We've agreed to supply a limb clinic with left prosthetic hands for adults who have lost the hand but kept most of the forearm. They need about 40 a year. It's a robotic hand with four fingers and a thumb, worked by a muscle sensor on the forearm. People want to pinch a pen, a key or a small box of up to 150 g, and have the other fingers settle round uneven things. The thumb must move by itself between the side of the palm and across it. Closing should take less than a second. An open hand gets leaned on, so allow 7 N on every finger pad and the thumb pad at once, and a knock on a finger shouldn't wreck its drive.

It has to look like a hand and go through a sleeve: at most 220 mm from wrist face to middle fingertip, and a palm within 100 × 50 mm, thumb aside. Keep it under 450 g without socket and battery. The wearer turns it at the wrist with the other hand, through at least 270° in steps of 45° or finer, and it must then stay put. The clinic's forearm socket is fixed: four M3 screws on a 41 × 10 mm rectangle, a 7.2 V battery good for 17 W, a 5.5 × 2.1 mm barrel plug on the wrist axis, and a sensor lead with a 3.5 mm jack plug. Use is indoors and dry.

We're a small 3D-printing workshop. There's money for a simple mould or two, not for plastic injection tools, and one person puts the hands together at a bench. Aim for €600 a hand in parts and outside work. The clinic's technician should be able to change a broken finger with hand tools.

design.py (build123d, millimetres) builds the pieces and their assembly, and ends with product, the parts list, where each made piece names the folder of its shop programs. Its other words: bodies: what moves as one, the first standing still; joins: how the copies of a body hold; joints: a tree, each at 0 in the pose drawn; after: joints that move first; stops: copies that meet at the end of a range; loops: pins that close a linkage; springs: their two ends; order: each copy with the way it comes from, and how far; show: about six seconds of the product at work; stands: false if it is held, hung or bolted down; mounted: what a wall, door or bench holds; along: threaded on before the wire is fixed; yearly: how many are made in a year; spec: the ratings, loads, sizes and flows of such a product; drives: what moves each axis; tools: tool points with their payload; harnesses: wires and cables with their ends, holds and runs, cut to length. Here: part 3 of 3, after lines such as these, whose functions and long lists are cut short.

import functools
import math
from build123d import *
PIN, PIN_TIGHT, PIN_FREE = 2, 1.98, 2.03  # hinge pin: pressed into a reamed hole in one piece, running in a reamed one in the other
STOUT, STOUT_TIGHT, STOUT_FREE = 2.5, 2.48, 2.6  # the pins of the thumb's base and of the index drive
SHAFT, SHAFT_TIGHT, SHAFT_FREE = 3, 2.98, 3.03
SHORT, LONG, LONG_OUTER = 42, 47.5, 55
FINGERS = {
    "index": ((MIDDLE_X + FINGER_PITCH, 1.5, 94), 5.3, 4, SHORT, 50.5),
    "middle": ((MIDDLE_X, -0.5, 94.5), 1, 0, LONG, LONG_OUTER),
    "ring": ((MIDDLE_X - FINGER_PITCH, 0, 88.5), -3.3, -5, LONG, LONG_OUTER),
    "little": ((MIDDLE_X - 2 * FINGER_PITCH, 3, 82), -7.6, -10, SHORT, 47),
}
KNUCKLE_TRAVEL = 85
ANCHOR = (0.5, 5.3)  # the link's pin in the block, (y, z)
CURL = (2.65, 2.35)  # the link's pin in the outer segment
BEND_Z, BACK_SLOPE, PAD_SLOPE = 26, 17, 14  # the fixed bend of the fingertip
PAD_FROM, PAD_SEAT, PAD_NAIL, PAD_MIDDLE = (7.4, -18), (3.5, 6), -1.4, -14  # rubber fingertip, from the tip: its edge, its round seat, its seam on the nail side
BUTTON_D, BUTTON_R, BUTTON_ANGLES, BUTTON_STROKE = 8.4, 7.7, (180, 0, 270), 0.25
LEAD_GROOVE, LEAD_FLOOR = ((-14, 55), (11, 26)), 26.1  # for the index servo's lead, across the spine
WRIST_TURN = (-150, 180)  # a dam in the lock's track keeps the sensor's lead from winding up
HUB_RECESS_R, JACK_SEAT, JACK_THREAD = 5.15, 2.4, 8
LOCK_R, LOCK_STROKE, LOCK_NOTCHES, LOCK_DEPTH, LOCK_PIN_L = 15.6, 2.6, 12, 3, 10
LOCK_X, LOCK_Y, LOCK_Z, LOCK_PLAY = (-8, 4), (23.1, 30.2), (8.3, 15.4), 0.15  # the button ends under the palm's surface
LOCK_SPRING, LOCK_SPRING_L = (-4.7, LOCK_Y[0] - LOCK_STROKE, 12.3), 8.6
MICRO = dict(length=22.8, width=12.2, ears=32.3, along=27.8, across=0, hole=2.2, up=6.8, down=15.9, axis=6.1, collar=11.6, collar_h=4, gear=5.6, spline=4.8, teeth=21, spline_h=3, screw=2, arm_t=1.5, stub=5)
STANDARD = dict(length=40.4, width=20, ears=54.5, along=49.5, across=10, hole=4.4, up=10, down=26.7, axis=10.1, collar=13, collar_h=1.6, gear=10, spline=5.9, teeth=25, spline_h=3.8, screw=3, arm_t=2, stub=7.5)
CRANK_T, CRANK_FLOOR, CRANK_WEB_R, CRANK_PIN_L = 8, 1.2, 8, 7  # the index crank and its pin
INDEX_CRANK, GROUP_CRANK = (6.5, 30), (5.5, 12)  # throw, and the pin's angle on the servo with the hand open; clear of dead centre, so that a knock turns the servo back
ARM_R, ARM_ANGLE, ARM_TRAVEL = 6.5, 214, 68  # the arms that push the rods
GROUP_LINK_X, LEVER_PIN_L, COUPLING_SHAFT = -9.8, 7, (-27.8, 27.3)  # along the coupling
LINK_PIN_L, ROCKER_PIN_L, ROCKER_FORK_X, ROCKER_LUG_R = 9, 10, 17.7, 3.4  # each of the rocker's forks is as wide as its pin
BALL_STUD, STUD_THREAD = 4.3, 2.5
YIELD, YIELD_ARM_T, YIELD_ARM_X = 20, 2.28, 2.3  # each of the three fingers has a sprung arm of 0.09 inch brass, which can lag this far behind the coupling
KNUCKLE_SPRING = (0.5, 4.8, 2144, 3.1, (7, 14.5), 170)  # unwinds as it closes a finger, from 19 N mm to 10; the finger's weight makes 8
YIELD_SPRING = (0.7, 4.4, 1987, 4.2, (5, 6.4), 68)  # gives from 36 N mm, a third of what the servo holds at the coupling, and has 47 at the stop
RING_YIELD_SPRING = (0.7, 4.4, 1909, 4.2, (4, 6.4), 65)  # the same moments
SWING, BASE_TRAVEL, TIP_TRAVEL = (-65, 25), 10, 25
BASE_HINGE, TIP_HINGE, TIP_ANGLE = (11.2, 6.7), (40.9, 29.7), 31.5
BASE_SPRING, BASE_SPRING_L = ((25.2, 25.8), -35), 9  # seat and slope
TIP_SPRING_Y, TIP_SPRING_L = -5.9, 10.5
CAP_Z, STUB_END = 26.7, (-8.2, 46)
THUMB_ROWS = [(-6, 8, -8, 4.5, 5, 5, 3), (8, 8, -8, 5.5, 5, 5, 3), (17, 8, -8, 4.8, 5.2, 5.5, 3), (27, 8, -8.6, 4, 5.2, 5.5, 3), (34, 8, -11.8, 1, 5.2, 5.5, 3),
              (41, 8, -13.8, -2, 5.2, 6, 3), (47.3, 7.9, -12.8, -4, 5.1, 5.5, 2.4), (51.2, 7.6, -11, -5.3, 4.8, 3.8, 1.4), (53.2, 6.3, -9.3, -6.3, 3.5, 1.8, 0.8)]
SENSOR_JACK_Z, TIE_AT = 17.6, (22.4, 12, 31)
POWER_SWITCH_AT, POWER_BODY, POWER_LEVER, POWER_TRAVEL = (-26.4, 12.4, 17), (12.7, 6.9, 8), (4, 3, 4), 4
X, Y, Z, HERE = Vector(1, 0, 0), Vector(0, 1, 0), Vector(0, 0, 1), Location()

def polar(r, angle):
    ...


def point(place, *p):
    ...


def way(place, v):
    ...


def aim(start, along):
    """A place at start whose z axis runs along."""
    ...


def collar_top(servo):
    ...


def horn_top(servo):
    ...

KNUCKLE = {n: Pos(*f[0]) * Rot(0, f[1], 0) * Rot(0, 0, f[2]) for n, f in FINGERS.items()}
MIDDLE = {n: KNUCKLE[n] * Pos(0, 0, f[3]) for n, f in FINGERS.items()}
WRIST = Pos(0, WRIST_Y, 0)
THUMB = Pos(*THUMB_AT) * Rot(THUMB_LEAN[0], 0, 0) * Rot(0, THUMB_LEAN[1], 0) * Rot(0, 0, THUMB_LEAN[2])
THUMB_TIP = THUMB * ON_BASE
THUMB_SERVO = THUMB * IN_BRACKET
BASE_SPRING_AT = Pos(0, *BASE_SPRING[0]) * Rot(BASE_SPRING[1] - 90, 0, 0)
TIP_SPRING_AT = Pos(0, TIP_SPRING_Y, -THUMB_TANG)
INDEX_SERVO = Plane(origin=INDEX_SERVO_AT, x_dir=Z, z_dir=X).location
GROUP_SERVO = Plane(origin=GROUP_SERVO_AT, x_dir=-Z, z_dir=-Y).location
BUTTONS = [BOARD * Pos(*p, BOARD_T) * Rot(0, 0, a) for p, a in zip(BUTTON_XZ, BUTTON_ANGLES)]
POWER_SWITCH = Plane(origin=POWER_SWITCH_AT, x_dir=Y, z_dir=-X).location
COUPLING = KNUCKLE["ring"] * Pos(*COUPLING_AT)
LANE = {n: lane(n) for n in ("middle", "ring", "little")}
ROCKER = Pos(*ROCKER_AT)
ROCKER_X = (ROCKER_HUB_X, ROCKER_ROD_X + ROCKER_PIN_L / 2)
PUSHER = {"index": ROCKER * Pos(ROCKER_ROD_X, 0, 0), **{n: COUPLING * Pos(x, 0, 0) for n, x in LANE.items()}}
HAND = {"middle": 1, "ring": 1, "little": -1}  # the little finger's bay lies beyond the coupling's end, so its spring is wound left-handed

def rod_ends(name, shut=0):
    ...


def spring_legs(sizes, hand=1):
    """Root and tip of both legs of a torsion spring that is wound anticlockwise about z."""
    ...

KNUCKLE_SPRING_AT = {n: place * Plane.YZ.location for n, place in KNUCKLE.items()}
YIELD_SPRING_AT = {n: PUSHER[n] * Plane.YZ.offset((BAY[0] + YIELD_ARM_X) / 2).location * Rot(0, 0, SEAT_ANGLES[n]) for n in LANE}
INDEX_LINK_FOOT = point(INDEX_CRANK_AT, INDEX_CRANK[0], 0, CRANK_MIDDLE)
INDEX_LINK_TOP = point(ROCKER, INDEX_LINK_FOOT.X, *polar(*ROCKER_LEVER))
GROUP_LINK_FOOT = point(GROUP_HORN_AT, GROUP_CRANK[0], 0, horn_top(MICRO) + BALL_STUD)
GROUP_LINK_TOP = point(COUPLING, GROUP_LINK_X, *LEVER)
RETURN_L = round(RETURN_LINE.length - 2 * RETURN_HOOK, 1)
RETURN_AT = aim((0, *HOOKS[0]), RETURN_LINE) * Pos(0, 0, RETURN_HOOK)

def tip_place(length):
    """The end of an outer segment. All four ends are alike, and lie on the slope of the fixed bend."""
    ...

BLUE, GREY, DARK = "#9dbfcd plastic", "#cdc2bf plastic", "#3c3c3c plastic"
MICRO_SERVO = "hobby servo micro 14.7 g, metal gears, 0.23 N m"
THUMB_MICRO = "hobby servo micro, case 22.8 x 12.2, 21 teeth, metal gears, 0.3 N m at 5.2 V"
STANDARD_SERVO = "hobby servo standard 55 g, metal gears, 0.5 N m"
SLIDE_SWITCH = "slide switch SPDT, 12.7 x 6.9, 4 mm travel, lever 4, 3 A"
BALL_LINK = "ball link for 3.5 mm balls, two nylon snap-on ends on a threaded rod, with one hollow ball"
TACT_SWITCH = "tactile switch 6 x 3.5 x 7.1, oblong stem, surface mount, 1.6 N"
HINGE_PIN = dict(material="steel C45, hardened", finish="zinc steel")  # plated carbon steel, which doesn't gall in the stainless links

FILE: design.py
# proximal segment, its cover, link, outer segment, rod
COPIES = {"index": ("Short proximal-1", "Short cover-1", "Short link-1", "Index outer-1", "Index rod-1"),
          "middle": ("Long proximal-1", "Long cover-1", "Long link-1", "Long outer-1", "Middle rod-1"),
          "ring": ("Long proximal-2", "Long cover-2", "Long link-2", "Long outer-2", "Ring rod-1"),
          "little": ("Short proximal-2", "Short cover-2", "Short link-2", "Little outer-1", "Little rod-1")}
BLOCKS = {"index": "Index block-1", "middle": "Knuckle block-1", "ring": "Knuckle block-2", "little": "Knuckle block-3"}
YIELD_SPRINGS = {"middle": "Yield spring-1", "ring": "Ring yield spring-1", "little": "Left yield spring-1"}


def made(material, finish, *names, **more):
    return {n: {"folder": n.lower().replace(" ", "_"), "material": material, "finish": finish, **more} for n in names}


def bought(what, *names, **more):
    return {n: {"bought": what, **more} for n in names}


def hinge_pins(d, length, *names):
    return bought(f"hinge pin {d} x {length}, knurled at one end", *names, **HINGE_PIN)


def horn_thread(servo, pitch):
    top = collar_top(servo) + servo["spline_h"]
    return [{"male": False, "d": servo["screw"], "pitch": pitch, "from": [0, 0, top], "to": [0, 0, top - servo["spline_h"] - 1.3]}]


def m2_thread(male, start, length, pitch=0.4):
    return [{"male": male, "d": 2, "pitch": pitch, "from": start, "to": Vector(start) - Z * length}]


def copies(name, *numbers):
    return [f"{name}-{k}" for k in numbers]


def hinge(name, on, moves, at, axis, **more):
    return {"name": name, "type": "hinge", "on": on, "moves": moves, "at": at, "axis": axis, **more}


def put(what, source=None, travel=25, **more):
    return {"put": [what] if isinstance(what, str) else what, **({"from": source, "travel": travel} if source else {}), **more}


def spring_ends(copy, first, second, place, length):
    return {"copy": copy, "from": [first, place.position], "to": [second, point(place, 0, 0, length)]}


def leg_tips(copy, first, second, place, sizes, hand=1):
    fixed, moving = (point(place, *tip) for root, tip in spring_legs(sizes, hand))
    return {"copy": copy, "from": [first, fixed], "to": [second, moving]}


def lagging(but=None, **lags):
    return {f"{n} yield": lags.get(n, 0) for n in LANE if n != but}


def finger(k, name):
    """Bodies, joins, joints, loops, springs and steps of assembly of one finger."""
    segment, cover, link, outer, push_rod = COPIES[name]
    base, middle, carrier = KNUCKLE[name], MIDDLE[name], BLOCKS[name]
    x, y, z = (way(base, v) for v in (X, Y, Z))
    screws = copies("Finger screw", 2 * k - 1, 2 * k)
    pusher, (rod_top, rod_foot) = "index rocker" if name == "index" else f"{name} arm", rod_ends(name)
    leaning = {} if name == "ring" else {"type": "ball"}  # a fanned finger's rod has no balls: its plain eyes lean on their pins
    # the coupling takes middle and little finger along with the ring finger, as long as no arm lags
    travel = {"index": {"range": [0, KNUCKLE_TRAVEL]}, "ring": {"range": [0, KNUCKLE_TRAVEL], "after": lagging()}}.get(name, {})
    return {
        "bodies": {f"{name} proximal": [segment, cover, *screws, f"Knuckle pin-{k}", f"Drive pin-{k}", f"Middle pin-{k}", f"Knuckle spring-{k}", f"Knuckle spacer-{k}"],
                   f"{name} outer": [outer, f"Curl pin-{k}", f"Grip pad-{k}", f"Return spring-{k}"], f"{name} link": [link], f"{name} rod": [push_rod]},
        "joins": [*[[f"{pin} pin-{k}", segment, "press"] for pin in ("Knuckle", "Drive", "Middle")],
                  [f"Anchor pin-{k}", carrier, "press"], [f"Curl pin-{k}", outer, "press"], [f"Grip pad-{k}", outer, "glue"]],
        "joints": [hinge(f"{name} knuckle", "palm", f"{name} proximal", base.position, -x, **travel),
                   hinge(f"{name} middle joint", f"{name} proximal", f"{name} outer", middle.position, -x),
                   hinge(f"{name} link", "palm", f"{name} link", point(base, 0, *ANCHOR), -x),
                   hinge(f"{name} rod", f"{name} proximal", f"{name} rod", rod_top, x, **leaning)],
        "loops": [{"between": [f"{name} link", f"{name} outer"], "at": point(middle, 0, *CURL), "axis": x},
                  {"between": [pusher, f"{name} rod"], "at": rod_foot, "axis": x, **leaning}],
        "springs": [spring_ends(f"Return spring-{k}", f"{name} proximal", f"{name} outer", middle * RETURN_AT, RETURN_L),
                    leg_tips(f"Knuckle spring-{k}", "palm", f"{name} proximal", KNUCKLE_SPRING_AT[name], KNUCKLE_SPRING)],
        "order": [
            {"group": f"{name} spring", "steps": [put(f"Knuckle spring-{k}"), put(f"Knuckle spacer-{k}", x)]},
            {"group": f"{name} block", "steps": [put(carrier), put(f"@{name} spring", z)]},
            {"group": f"{name} segment", "steps": [put(segment), put(f"Return spring-{k}", x)]},  # hooked on while the fin stands free
            {"group": name, "steps": [
                put(outer), put(f"Grip pad-{k}", (y + z).normalized()), put(link, y), put(f"Curl pin-{k}", x), put(f"@{name} block", -z), put(f"Anchor pin-{k}", x),
                put(f"@{name} segment", -y), put([f"Knuckle pin-{k}", f"Middle pin-{k}"], x), put(cover, y), put(screws, y)]},
            put(f"@{name}", z, 130), *([put("Block dowel-1", x)] if name == "index" else []), put(copies("Block screw", 2 * k - 1, 2 * k), y),
            put(f"Drive pin-{k}", x if name == "index" else -x, 20)],
    }


DIGITS = [finger(k, name) for k, name in enumerate(FINGERS, 1)]


def of_fingers(key):
    return [entry for digit in DIGITS for entry in digit[key]]


TX, TY, TZ = (way(THUMB, v) for v in (X, Y, Z))
CX, CY = way(COUPLING, X), way(COUPLING, Y)
PAD_FACE = Pos(0, 7 + (LONG_OUTER + PAD_MIDDLE - BEND_Z) * math.tan(math.radians(PAD_SLOPE)), PAD_MIDDLE) * Rot(-90 - PAD_SLOPE, 0, 0)
PADS = {n: MIDDLE[n] * tip_place(f[4]) * PAD_FACE for n, f in FINGERS.items()}
THUMB_PAD = point(THUMB_TIP, 0, THUMB_ROWS[5][2], THUMB_ROWS[5][0])
FINGERTIP_N, SUPPLY_WIRE, SUPPLY_AMPS = 7, "AWG24 silicone", 2.4
GROOVE_START, GROOVE_END = (Vector(x, LEAD_FLOOR + 1.3, z) for x, z in LEAD_GROOVE)
GROOVE_LINE = GROOVE_END - GROOVE_START

def board_end(socket):
    """The leads are long enough to be plugged while the board is held clear of the frame."""
    return {"board": "Control board-1", "ref": socket}


def servo_lead(net, copy, servo, place, socket, after, run, holds):
    """A servo's own three-wire lead, cut to length and crimped into a keyed plug."""
    lead = {"on": copy, "by": "lead", "at": point(place, servo["axis"], 0, 4 - servo["down"]), "out": way(place, X), "row": way(place, Y), "pitch": 1.2}
    gauge, stall = {"INDEX": (26, 1.5), "GROUP": (28, 0.7), "THUMB": (28, 0.9)}[net]
    cores = ((f"{net}_RETURN", "brown", stall), (f"{net}_FEED", "red", stall), (net, "orange", 0.01))
    return {"name": f"{net.title()} servo", "after": after, "holds": holds,
            "ends": {"servo": lead, "board": {**board_end(socket), "keyed": "each plug and its socket get the same number of paint dots"}},
            "runs": [{"via": ["servo", *run, "board"], "cover": "twisted"}],
            "wires": [[name, f"servo.{k}", f"board.{k}", f"AWG{gauge} silicone {colour}", amps] for k, (name, colour, amps) in enumerate(cores, 1)]}


def switch_tag(x):
    return {"on": "Power switch-1", "by": "solder", "at": point(POWER_SWITCH, x, 0, -3.2), "out": X}


def socket_tag(y, out):
    return {"on": "Supply socket-1", "by": "solder", "at": point(WRIST, 0, y, JACK_SEAT + 13), "out": out}


product = {
    "name": "Robotic prosthetic hand, left",
    "yearly": 40,
    "pieces": {
        **made("brass C360", "brass", "Wrist hub", "Coupling", "Index rocker"),
        **made("brass C260", "brass", "Yield arm"),
        **made("ABS", GREY, "Wrist flange", "Palm frame", "Back cover", "Palm cover", "Button cap"),
        **made("ABS", DARK, "Index block", "Knuckle block", "Thumb bracket", "Thumb gate", "Lock button", "Index crank"),
        **made("ABS", BLUE, "Short proximal", "Long proximal", "Short cover", "Long cover", "Index outer", "Long outer", "Little outer", "Thumb base", "Thumb tip", "Thumb arm"),
        **made("resin", "#7fe9e6 plastic", "Light guide"),
        **made("rubber NR", BLUE, "Grip pad", "Thumb cap"),
        **made("spring steel", "spring steel", "Return spring", "Thumb base spring", "Thumb tip spring", "Lock spring"),
        **made("spring steel", "spring steel", "Knuckle spring", "Yield spring", "Ring yield spring", "Left yield spring", flexible=True),
        **made("stainless steel 304", "stainless steel", "Coupling shaft", "Short link", "Long link", "Index link", "Index rod", "Middle rod", "Ring rod", "Little rod"),
        **made("FR4", "green plastic", "Control board"),
        **bought(STANDARD_SERVO, "Standard servo", material="pa6, glass-filled", finish="black plastic", grams=53.8),
        **bought(STANDARD_SERVO, "Standard output", material="brass", finish="brass", grams=1.2, threads=horn_thread(STANDARD, 0.5)),
        **bought(MICRO_SERVO, "Micro servo", material="pa6, glass-filled", finish="black plastic", grams=14),
        **bought(MICRO_SERVO, "Micro output", material="brass", finish="brass", grams=0.7, threads=horn_thread(MICRO, 0.4)),
        **bought(THUMB_MICRO, "Thumb servo", material="pa6, glass-filled", finish="black plastic", grams=14),
        **bought(THUMB_MICRO, "Thumb output", material="brass", finish="brass", grams=0.7, threads=horn_thread(MICRO, 0.4)),
        # Two horns come with their servos: the index's is sawn short and the thumb's is drilled out for its screw
        **bought("servo horn 25 teeth, single arm", "Index horn", material="pom", finish="grey plastic", grams=0.4),
        **bought("servo horn 21 teeth, short single arm", "Thumb horn", material="pom", finish="grey plastic", grams=0.2),
        **bought("servo horn 21 teeth, aluminium, tapped M2 at 5.5", "Group horn", material="aluminium", finish="aluminium", grams=0.4,
                 threads=m2_thread(False, (GROUP_CRANK[0], 0, horn_top(MICRO)), STUD_THREAD)),
        **bought(BALL_LINK, "Group link", material="pa6", finish="black plastic", grams=0.5),
        **bought(BALL_LINK, "Hollow ball", material="brass", finish="brass", grams=0.12),
        **bought("ball stud M2, ball 3.5", "Ball stud", material="stainless steel", finish="stainless steel", grams=0.39, threads=m2_thread(True, (0, 0, 0), STUD_THREAD)),
        **bought("round spacer M2 x 3, bore 2.2, outside 4, nylon", "Knuckle spacer", material="pa6", finish="white plastic", grams=0.03),
        **bought("ORING 21x1.5", "Friction ring"),
        **bought(TACT_SWITCH, "Switch body", material="pa6", finish="black plastic", grams=0.15),
        **bought(TACT_SWITCH, "Switch stem", material="pa6", finish="black plastic", grams=0.08),
        **bought(SLIDE_SWITCH, "Power switch", material="zinc steel", finish="zinc steel", grams=1.54),
        **bought(SLIDE_SWITCH, "Power lever", material="pom", finish="black plastic", grams=0.3),
        **bought("JACK 5.5x2.1", "Supply socket"),
        **bought("INSERT M3x3", "Insert"),
        **bought("INSERT M3x5", "Hub insert", "Arm insert"),
        **bought("INSERT M4x4", "Plug insert"),
        **bought("TAPPING 2x6", "Back screw", "Palm screw", "Board screw", "Finger screw", "Horn arm screw"),
        **bought("TAPPING 2x8", "Block screw", "Micro ear screw"),
        **bought("TAPPING 2.9x9.5", "Standard ear screw"),
        **bought("ISO7089 M3", "Ear washer"),
        # The machine screws, the ball stud and the supply socket go in with thread-locking fluid
        **bought("ISO7380 M3x12", "Hub screw"),
        **bought("ISO7380 M3x10", "Arm screw"),
        **bought("ISO4026 M4x4", "Pivot plug"),
        **bought("ISO7045 M3x6", "Index horn screw"),
        **bought("ISO7045 M2x5", "Thumb horn screw", "Group horn screw"),
        **hinge_pins(PIN, LEVER_PIN_L, "Lever pin"),
        **hinge_pins(PIN, 9, "Curl pin"),
        **hinge_pins(PIN, 10, "Anchor pin"),
        **hinge_pins(PIN, 16, "Middle pin"),
        **hinge_pins(PIN, 18, "Knuckle pin", "Drive pin"),
        **hinge_pins(PIN, 20, "Thumb tip pin"),
        **hinge_pins(STOUT, 6, "Thumb base pin"),
        **hinge_pins(STOUT, CRANK_PIN_L, "Crank pin"),
        **bought(f"plain pin {STOUT} x {LINK_PIN_L}", "Link pin", **HINGE_PIN),
        **bought(f"plain pin {STOUT} x {ROCKER_PIN_L}", "Rocker pin", **HINGE_PIN),
        **hinge_pins(SHAFT, LOCK_PIN_L, "Lock pin"),
        **bought("hardened dowel pin 2 m6 x 10, steel, ISO 8734", "Yield pin", material="hardened steel, 60 HRC", finish="ground steel", grams=0.25),
        **bought("ISO2338 3x12", "Thumb pivot"),
        **bought("ISO2338 3x22", "Rocker shaft", "Block dowel"),
    },
    "bodies": {
        "flange": ["Wrist flange-1", "Friction ring-1", *copies("Insert", 1, 2, 3, 4)],
        "palm": ["Palm frame-1", "Back cover-1", "Palm cover-1", "Wrist hub-1", "Supply socket-1", "Power switch-1", "Control board-1", "Light guide-1", "Standard servo-1", "Micro servo-1",
                 "Rocker shaft-1", "Coupling shaft-1", "Thumb pivot-1", "Plug insert-1", "Pivot plug-1", "Thumb arm-1", "Arm insert-1", "Arm screw-1", "Thumb horn-1", "Thumb horn screw-1",
                 "Horn arm screw-1", "Thumb output-1", *copies("Back screw", *range(1, 8)), *copies("Block screw", *range(1, 9)), *copies("Micro ear screw", 1, 2),
                 *[c for n in ("Standard ear screw", "Ear washer", "Switch body") for c in copies(n, 1, 2, 3)],
                 *[c for n in ("Hub screw", "Hub insert", "Palm screw", "Board screw", "Anchor pin") for c in copies(n, 1, 2, 3, 4)], *BLOCKS.values(), "Block dowel-1"],
        "lock": ["Lock button-1", "Lock pin-1"],
        "power": ["Power lever-1"],
        **{f"button {k}": [f"Switch stem-{k}", f"Button cap-{k}"] for k in (1, 2, 3)},
        **{name: members for digit in DIGITS for name, members in digit["bodies"].items()},
        "index crank": ["Standard output-1", "Index horn-1", "Index crank-1", "Index horn screw-1", "Crank pin-1"],
        "index crank link": ["Index link-1"],
        "index rocker": ["Index rocker-1", "Link pin-1", "Rocker pin-1"],
        "group crank": ["Micro output-1", "Group horn-1", "Group horn screw-1", "Ball stud-1"],
        "group crank link": ["Group link-1"],
        "coupling": ["Coupling-1", "Lever pin-1", "Hollow ball-1", *YIELD_SPRINGS.values()],
        **{f"{n} arm": [f"Yield arm-{k}", f"Yield pin-{k}"] for k, n in enumerate(LANE, 1)},
        "thumb bracket": ["Thumb bracket-1", "Thumb gate-1", "Thumb servo-1", *copies("Micro ear screw", 3, 4)],
        "thumb base": ["Thumb base-1", "Thumb tip pin-1", "Thumb base spring-1", *copies("Thumb base pin", 1, 2)],
        "thumb tip": ["Thumb tip-1", "Thumb cap-1", "Thumb tip spring-1"],
    },
    "joins": [
        *of_fingers("joins"),
        *[[c, "Wrist flange-1", "press"] for c in copies("Insert", 1, 2, 3, 4)],  # knurled, and melted in with a hot tip
        *[[c, "Palm frame-1", "press"] for c in (*copies("Hub insert", 1, 2, 3, 4), "Plug insert-1")], ["Arm insert-1", "Thumb arm-1", "press"],
        *[[f"Yield pin-{k}", f"Yield arm-{k}", "press"] for k in (1, 2, 3)],
        *[[c, "Index rocker-1", "glue"] for c in ("Link pin-1", "Rocker pin-1")], ["Crank pin-1", "Index crank-1", "press"],
        *[[c, "Thumb base-1", "press"] for c in ("Thumb tip pin-1", *copies("Thumb base pin", 1, 2))],
        *[[f"Switch body-{k}", "Control board-1", "solder"] for k in (1, 2, 3)],
        *[[f"Button cap-{k}", f"Switch stem-{k}", "glue"] for k in (1, 2, 3)],
        ["Lever pin-1", "Coupling-1", "press"], ["Group link-1", "Ball stud-1", "snap"], ["Lock pin-1", "Lock button-1", "press"],
        ["Thumb cap-1", "Thumb tip-1", "glue"], ["Light guide-1", "Back cover-1", "glue"], ["Power switch-1", "Palm frame-1", "glue"],
    ],
    "joints": [
        hinge("wrist turn", "flange", "palm", point(WRIST, 0, 0, 5), Z, range=WRIST_TURN, after={"wrist lock": LOCK_STROKE}, holds_by=["Lock pin-1", "Wrist flange-1"]),
        {"name": "wrist lock", "type": "slide", "on": "palm", "moves": "lock", "at": [sum(s) / 2 for s in (LOCK_X, LOCK_Y, LOCK_Z)], "axis": -Y, "range": [0, LOCK_STROKE]},
        *[{"name": f"button {k}", "type": "slide", "on": "palm", "moves": f"button {k}", "at": point(place, 0, 0, 3), "axis": Y, "range": [0, BUTTON_STROKE]} for k, place in enumerate(BUTTONS, 1)],
        {"name": "power", "type": "slide", "on": "palm", "moves": "power", "at": point(POWER_SWITCH, 0, 0, POWER_BODY[2] - 1), "axis": Y, "range": [0, POWER_TRAVEL]},
        *of_fingers("joints"),
        hinge("index rocker", "palm", "index rocker", point(ROCKER, sum(ROCKER_X) / 2, 0, 0), -X),
        hinge("index crank", "palm", "index crank", point(INDEX_SERVO, 0, 0, collar_top(STANDARD)), X),
        hinge("index crank link", "index crank", "index crank link", INDEX_LINK_FOOT, X),
        hinge("coupling", "palm", "coupling", COUPLING.position, -CX),
        *[hinge(f"{n} yield", "coupling", f"{n} arm", point(PUSHER[n], YIELD_ARM_X + YIELD_ARM_T / 2, 0, 0), CX, range=[0, YIELD], after={"ring knuckle": 40, **lagging(n)}) for n in LANE],
        hinge("group crank", "palm", "group crank", point(GROUP_SERVO, 0, 0, collar_top(MICRO)), -Y),
        hinge("group crank link", "group crank", "group crank link", GROUP_LINK_FOOT, Y, type="ball"),
        hinge("thumb swing", "palm", "thumb bracket", THUMB.position, TZ, range=SWING),
        hinge("thumb base", "thumb bracket", "thumb base", point(THUMB, 0, *BASE_HINGE), TX, range=[0, BASE_TRAVEL]),
        hinge("thumb tip", "thumb base", "thumb tip", THUMB_TIP.position, TX, range=[0, TIP_TRAVEL]),
    ],
    "stops": [
        {"joint": "wrist lock", "at": 0, "between": ["Lock pin-1", "Wrist flange-1"]},
        {"joint": "wrist lock", "at": LOCK_STROKE, "between": ["Lock button-1", "Palm frame-1"]},
        *[{"joint": "wrist turn", "at": at, "between": ["Lock pin-1", "Wrist flange-1"]} for at in WRIST_TURN],
        *[{"joint": f"{n} yield", "at": at, "between": [f"Yield pin-{k}", "Coupling-1"]} for k, n in enumerate(LANE, 1) for at in (0, YIELD)],
        *[{"joint": "thumb base", "at": at, "between": ["Thumb base-1", "Thumb bracket-1"]} for at in (0, BASE_TRAVEL)],
        *[{"joint": "thumb tip", "at": at, "between": ["Thumb tip-1", "Thumb base-1"]} for at in (0, TIP_TRAVEL)],
    ],
    "loops": [
        *of_fingers("loops"),
        {"between": ["index crank link", "index rocker"], "at": INDEX_LINK_TOP, "axis": X},
        {"between": ["group crank link", "coupling"], "at": GROUP_LINK_TOP, "axis": CX, "type": "ball"},
    ],
    "springs": [
        *of_fingers("springs"),
        *[leg_tips(copy, "coupling", f"{n} arm", YIELD_SPRING_AT[n], RING_YIELD_SPRING if n == "ring" else YIELD_SPRING, HAND[n]) for n, copy in YIELD_SPRINGS.items()],
        spring_ends("Lock spring-1", "palm", "lock", aim(LOCK_SPRING, Y), LOCK_SPRING_L),
        spring_ends("Thumb base spring-1", "thumb bracket", "thumb base", THUMB * BASE_SPRING_AT, BASE_SPRING_L),
        spring_ends("Thumb tip spring-1", "thumb base", "thumb tip", THUMB_TIP * TIP_SPRING_AT, TIP_SPRING_L),
    ],
    # Each finger servo works its knuckle through crank, link, rocker or coupling, and rod, and the ring finger's drive is shared by three fingers
    # Peak is the servo's stall torque times the linkage's lowest ratio (1.36 and 1.39) times 0.85 for the friction of its pins, rated a third of it.
    # A harder push turns the servo back: FINGERTIP_N is what the open hand bears on its stops, not the force of its grip.
    "drives": [
        {"joint": "index knuckle", "by": ["Standard servo-1", "Standard output-1"], "rated": 0.19, "peak": 0.575, "speed": 175},
        {"joint": "ring knuckle", "by": ["Micro servo-1", "Micro output-1"], "rated": 0.09, "peak": 0.27, "speed": 350},
        {"joint": "thumb swing", "by": ["Thumb output-1", "Thumb servo-1"], "rated": 0.1, "peak": 0.3, "speed": 545},
    ],
    "tools": [
        {"on": "Grip pad-1", "at": PADS["index"].position, "payload_kg": 0.15},
        {"on": "Grip pad-3", "at": PADS["ring"].position, "payload_kg": 0.05},
        {"on": "Thumb cap-1", "at": THUMB_PAD, "payload_kg": 0.15},
    ],
    # Rails: 7.2 V, 2.4 A at most, from the battery in the forearm through wrist socket, power switch and 2.5 A fuse;
    # 5.2 V from the 5 A converter U1, which the controller switches; three stalled servos would draw 3.1 A, and it eases the thumb's to keep them to 2.9 A;
    # 5 V for the logic, and through a 0.1 A fuse for the sensor, from the module's own regulator.
    # Each servo holds its motor, driver and potentiometer, and takes supply and pulse through its lead: index J3, thumb J4, three fingers J5.
    # Each has a resettable fuse of its own, and a shunt by which the controller sees it stall.
    # The muscle sensor plugs into J2 from outside; the module's USB socket is reached with the back cover off.
    # There are no brakes; the power switch cuts all drives.
    "harnesses": [
        # The index lead's slack is drawn back to the servo's end, out of the thumb's way, before it is taped.
        servo_lead("INDEX", "Standard servo-1", STANDARD, INDEX_SERVO, "J3", "Standard ear screw-3", [50, (-12, 18, 69), (-17, 18.5, 72), (-20, 22.5, 66), (-17.5, 26, 59), "upper", 24, "lower", 37, (13, 18, 20)],
                   {name: {"by": "tape", "on": "Palm frame-1", "at": GROOVE_START + GROOVE_LINE * share, "along": GROOVE_LINE.normalized(), "after": "Board screw-4"}
                    for name, share in (("upper", 0.2), ("lower", 0.8))}),
        servo_lead("GROUP", "Micro servo-1", MICRO, GROUP_SERVO, "J5", "Micro ear screw-2", [46, (-24, 26.5, 25), (-20, 24, 18), (-23, 18, 24)], {}),
        servo_lead("THUMB", "Thumb servo-1", MICRO, THUMB_SERVO, "J4", "Arm screw-1", [42, (33, 1, 32), (25, 3, 33), (22.4, 7, 39), "tie", 35, (23, 14, 22), (26, 10, 16.5), (24.5, 9, 22)],
                   {"tie": {"tie": "Palm frame-1", "at": TIE_AT, "along": -Z}}),
        {"name": "Battery to switch", "after": "Hub screw-4", "ends": {"socket": socket_tag(2, Z), "switch": switch_tag(4.7)},
         "runs": [["socket", 27, (-8, 15, 17), "switch"]], "wires": [["BATTERY", "socket.1", "switch.1", f"{SUPPLY_WIRE} red", SUPPLY_AMPS]]},
        {"name": "Supply", "after": "Hub screw-4", "ends": {"socket": socket_tag(-2, -Y), "switch": switch_tag(0), "board": board_end("J1")},
         "runs": [["switch", 36, (-18, 5, 17.5), (-14, 5, 17.5), (-12, 13, 17), "board"], ["board", 30, (-1, 1, 18), (-2.5, 5, 20.5), (-3.5, 12.5, 20), "socket"]],
         "wires": [["VBAT", "switch.1", "board.1", f"{SUPPLY_WIRE} red", SUPPLY_AMPS], ["GND", "socket.1", "board.2", f"{SUPPLY_WIRE} black", SUPPLY_AMPS]]},
    ],
    "order": [
        put("Palm frame-1"), put(copies("Hub insert", 1, 2, 3, 4), -Z), put("Plug insert-1", -TZ), put(["Power switch-1", "Power lever-1"], -X), put("Lock spring-1", Y),
        {"group": "lock", "steps": [put("Lock button-1"), put("Lock pin-1", Z)]}, put("@lock", Y),
        {"group": "flange", "steps": [put("Wrist flange-1"), put(copies("Insert", 1, 2, 3, 4), Z), put("Friction ring-1", -Z)]}, put("@flange", -Z),
        {"group": "hub", "steps": [put("Wrist hub-1"), put("Supply socket-1", -Z)]}, put("@hub", -Z), put(copies("Hub screw", 1, 2, 3, 4), -Z),
        put(["Micro servo-1", "Micro output-1"], path=[X * 3, -Y * 40]), put(copies("Micro ear screw", 1, 2), -Y), put("Group horn-1", -Y), put(["Group horn screw-1", "Ball stud-1"], -Y),
        {"group": "index servo", "steps": [put(["Standard servo-1", "Standard output-1"]), put("Index horn-1", X)]},
        put("@index servo", -Y, 40), put("Ear washer-1", path=[(2.5, 0, 0.9), -Y * 30]), put(copies("Ear washer", 2, 3), path=[X * 2.5, -Y * 30]), put(copies("Standard ear screw", 1, 2, 3), X, 12),
        put("Index rocker-1", Y, 35), put("Rocker shaft-1", X), put("Index rod-1", -Y), put("Rocker pin-1", -X, 12),  # slid in flush, with retaining compound
        put("Index crank-1", path=[X * 4.7, Y * 30]), put("Index horn screw-1", X), put("Index link-1", path=[(0, 1.8, 0.7), Y * 30]),
        put(["Link pin-1", "Crank pin-1"], X, 12),  # the link's slid in flush, with retaining compound; the crank's pressed against a feeler strip laid on the servo's collar
        {"group": "coupling", "steps": [put("Coupling-1"), put(["Group link-1", "Hollow ball-1"], -CY), put("Lever pin-1", CX)]},
        *[{"group": f"{n} arm", "steps": [put(f"Yield arm-{k}"), put(f"Yield pin-{k}", -CX), put(COPIES[n][4], -CX)]} for k, n in enumerate(LANE, 1)],
        put("@coupling", turn={"at": COUPLING.position, "axis": -CX, "angle": 72}, path=[way(COUPLING, move) for move in ((0, -1.4, -1), (0, -1.2, -1.9), (0, -1.4, -2.3), (0, -1.3, -1.1), (0, -40, 0))]),
        put(list(YIELD_SPRINGS.values()), -CY), *[put(f"@{n} arm", path=[way(COUPLING, (0, *polar(2.5, ARM_ANGLE))), -CY * 25]) for n in LANE], put("Coupling shaft-1", -CX, 60),
        *of_fingers("order"),
        {"group": "thumb servo", "steps": [put(["Thumb servo-1", "Thumb output-1"]), put("Thumb gate-1", -TY), put("Micro ear screw-4", TZ)]},
        {"group": "thumb", "steps": [
            put("Thumb bracket-1"), put("Thumb base spring-1", way(THUMB * BASE_SPRING_AT, Z)), put("Thumb base-1", TY, 35), put("Thumb base pin-1", -TX), put("Thumb base pin-2", TX),
            put("Thumb tip spring-1", way(THUMB_TIP, Z)), put("Thumb tip-1", way(THUMB_TIP, Z)), put("Thumb tip pin-1", TX), put("Thumb cap-1", way(THUMB_TIP, (0, STUB_END[0] + 2.4, STUB_END[1] - CAP_Z))),
            put("@thumb servo", -TY, 35), put("Micro ear screw-3", TZ),
            put("Thumb arm-1", TZ), put("Arm insert-1", -Y), put("Thumb horn-1", TZ), put(["Thumb horn screw-1", "Horn arm screw-1"], TZ)]},
        put("@thumb", (X + Y).normalized(), 45), put("Thumb pivot-1", -TZ), put("Pivot plug-1", -TZ), put("Arm screw-1", -Y),
        {"group": "board", "steps": [put("Control board-1"), *[put([f"Switch body-{k}", f"Switch stem-{k}"], -Y) for k in (1, 2, 3)], put(copies("Button cap", 1, 2, 3), -Y)]},
        put("@board", -Y), put(copies("Board screw", 1, 2, 3, 4), -Y),
        {"group": "back", "steps": [put("Back cover-1"), put("Light guide-1", Y)]}, put("@back", -Y), put(copies("Back screw", *range(1, 8)), -Y),
        put("Palm cover-1", path=[Y * 36, -X * 100]), put(copies("Palm screw", 1, 2, 3, 4), Y),
    ],
    "show": [
        {"move": {"thumb swing": -60, **lagging()}, "seconds": 0.7},
        {"move": {"index knuckle": 85, "ring knuckle": 85, **lagging()}, "seconds": 1.1},
        {"move": {"index knuckle": 0, "ring knuckle": 0, **lagging()}, "seconds": 0.9},
        {"move": {"thumb swing": 10}, "seconds": 0.7},
        {"move": {"index knuckle": 61}, "seconds": 1},
        {"move": {"wrist lock": LOCK_STROKE}, "seconds": 0.2},
        {"move": {"wrist turn": 60}, "seconds": 0.7},
        {"move": {"wrist turn": 0}, "seconds": 0.7},
        {"move": {"wrist lock": 0, "index knuckle": 0, "thumb swing": 0}, "seconds": 0.9},
    ],
    "spec": {"grams": 395, "volts": 7.2, "watts": 17,
             "loads": [*[{"on": f"Grip pad-{k}", "newtons": FINGERTIP_N, "way": -way(pad, Z), "at": pad.position} for k, pad in enumerate(PADS.values(), 1)],
                       {"on": "Thumb cap-1", "newtons": FINGERTIP_N, "way": way(THUMB_TIP, Y), "at": THUMB_PAD}]},
    "stands": False,
    "mounted": ["Wrist flange-1"],
}
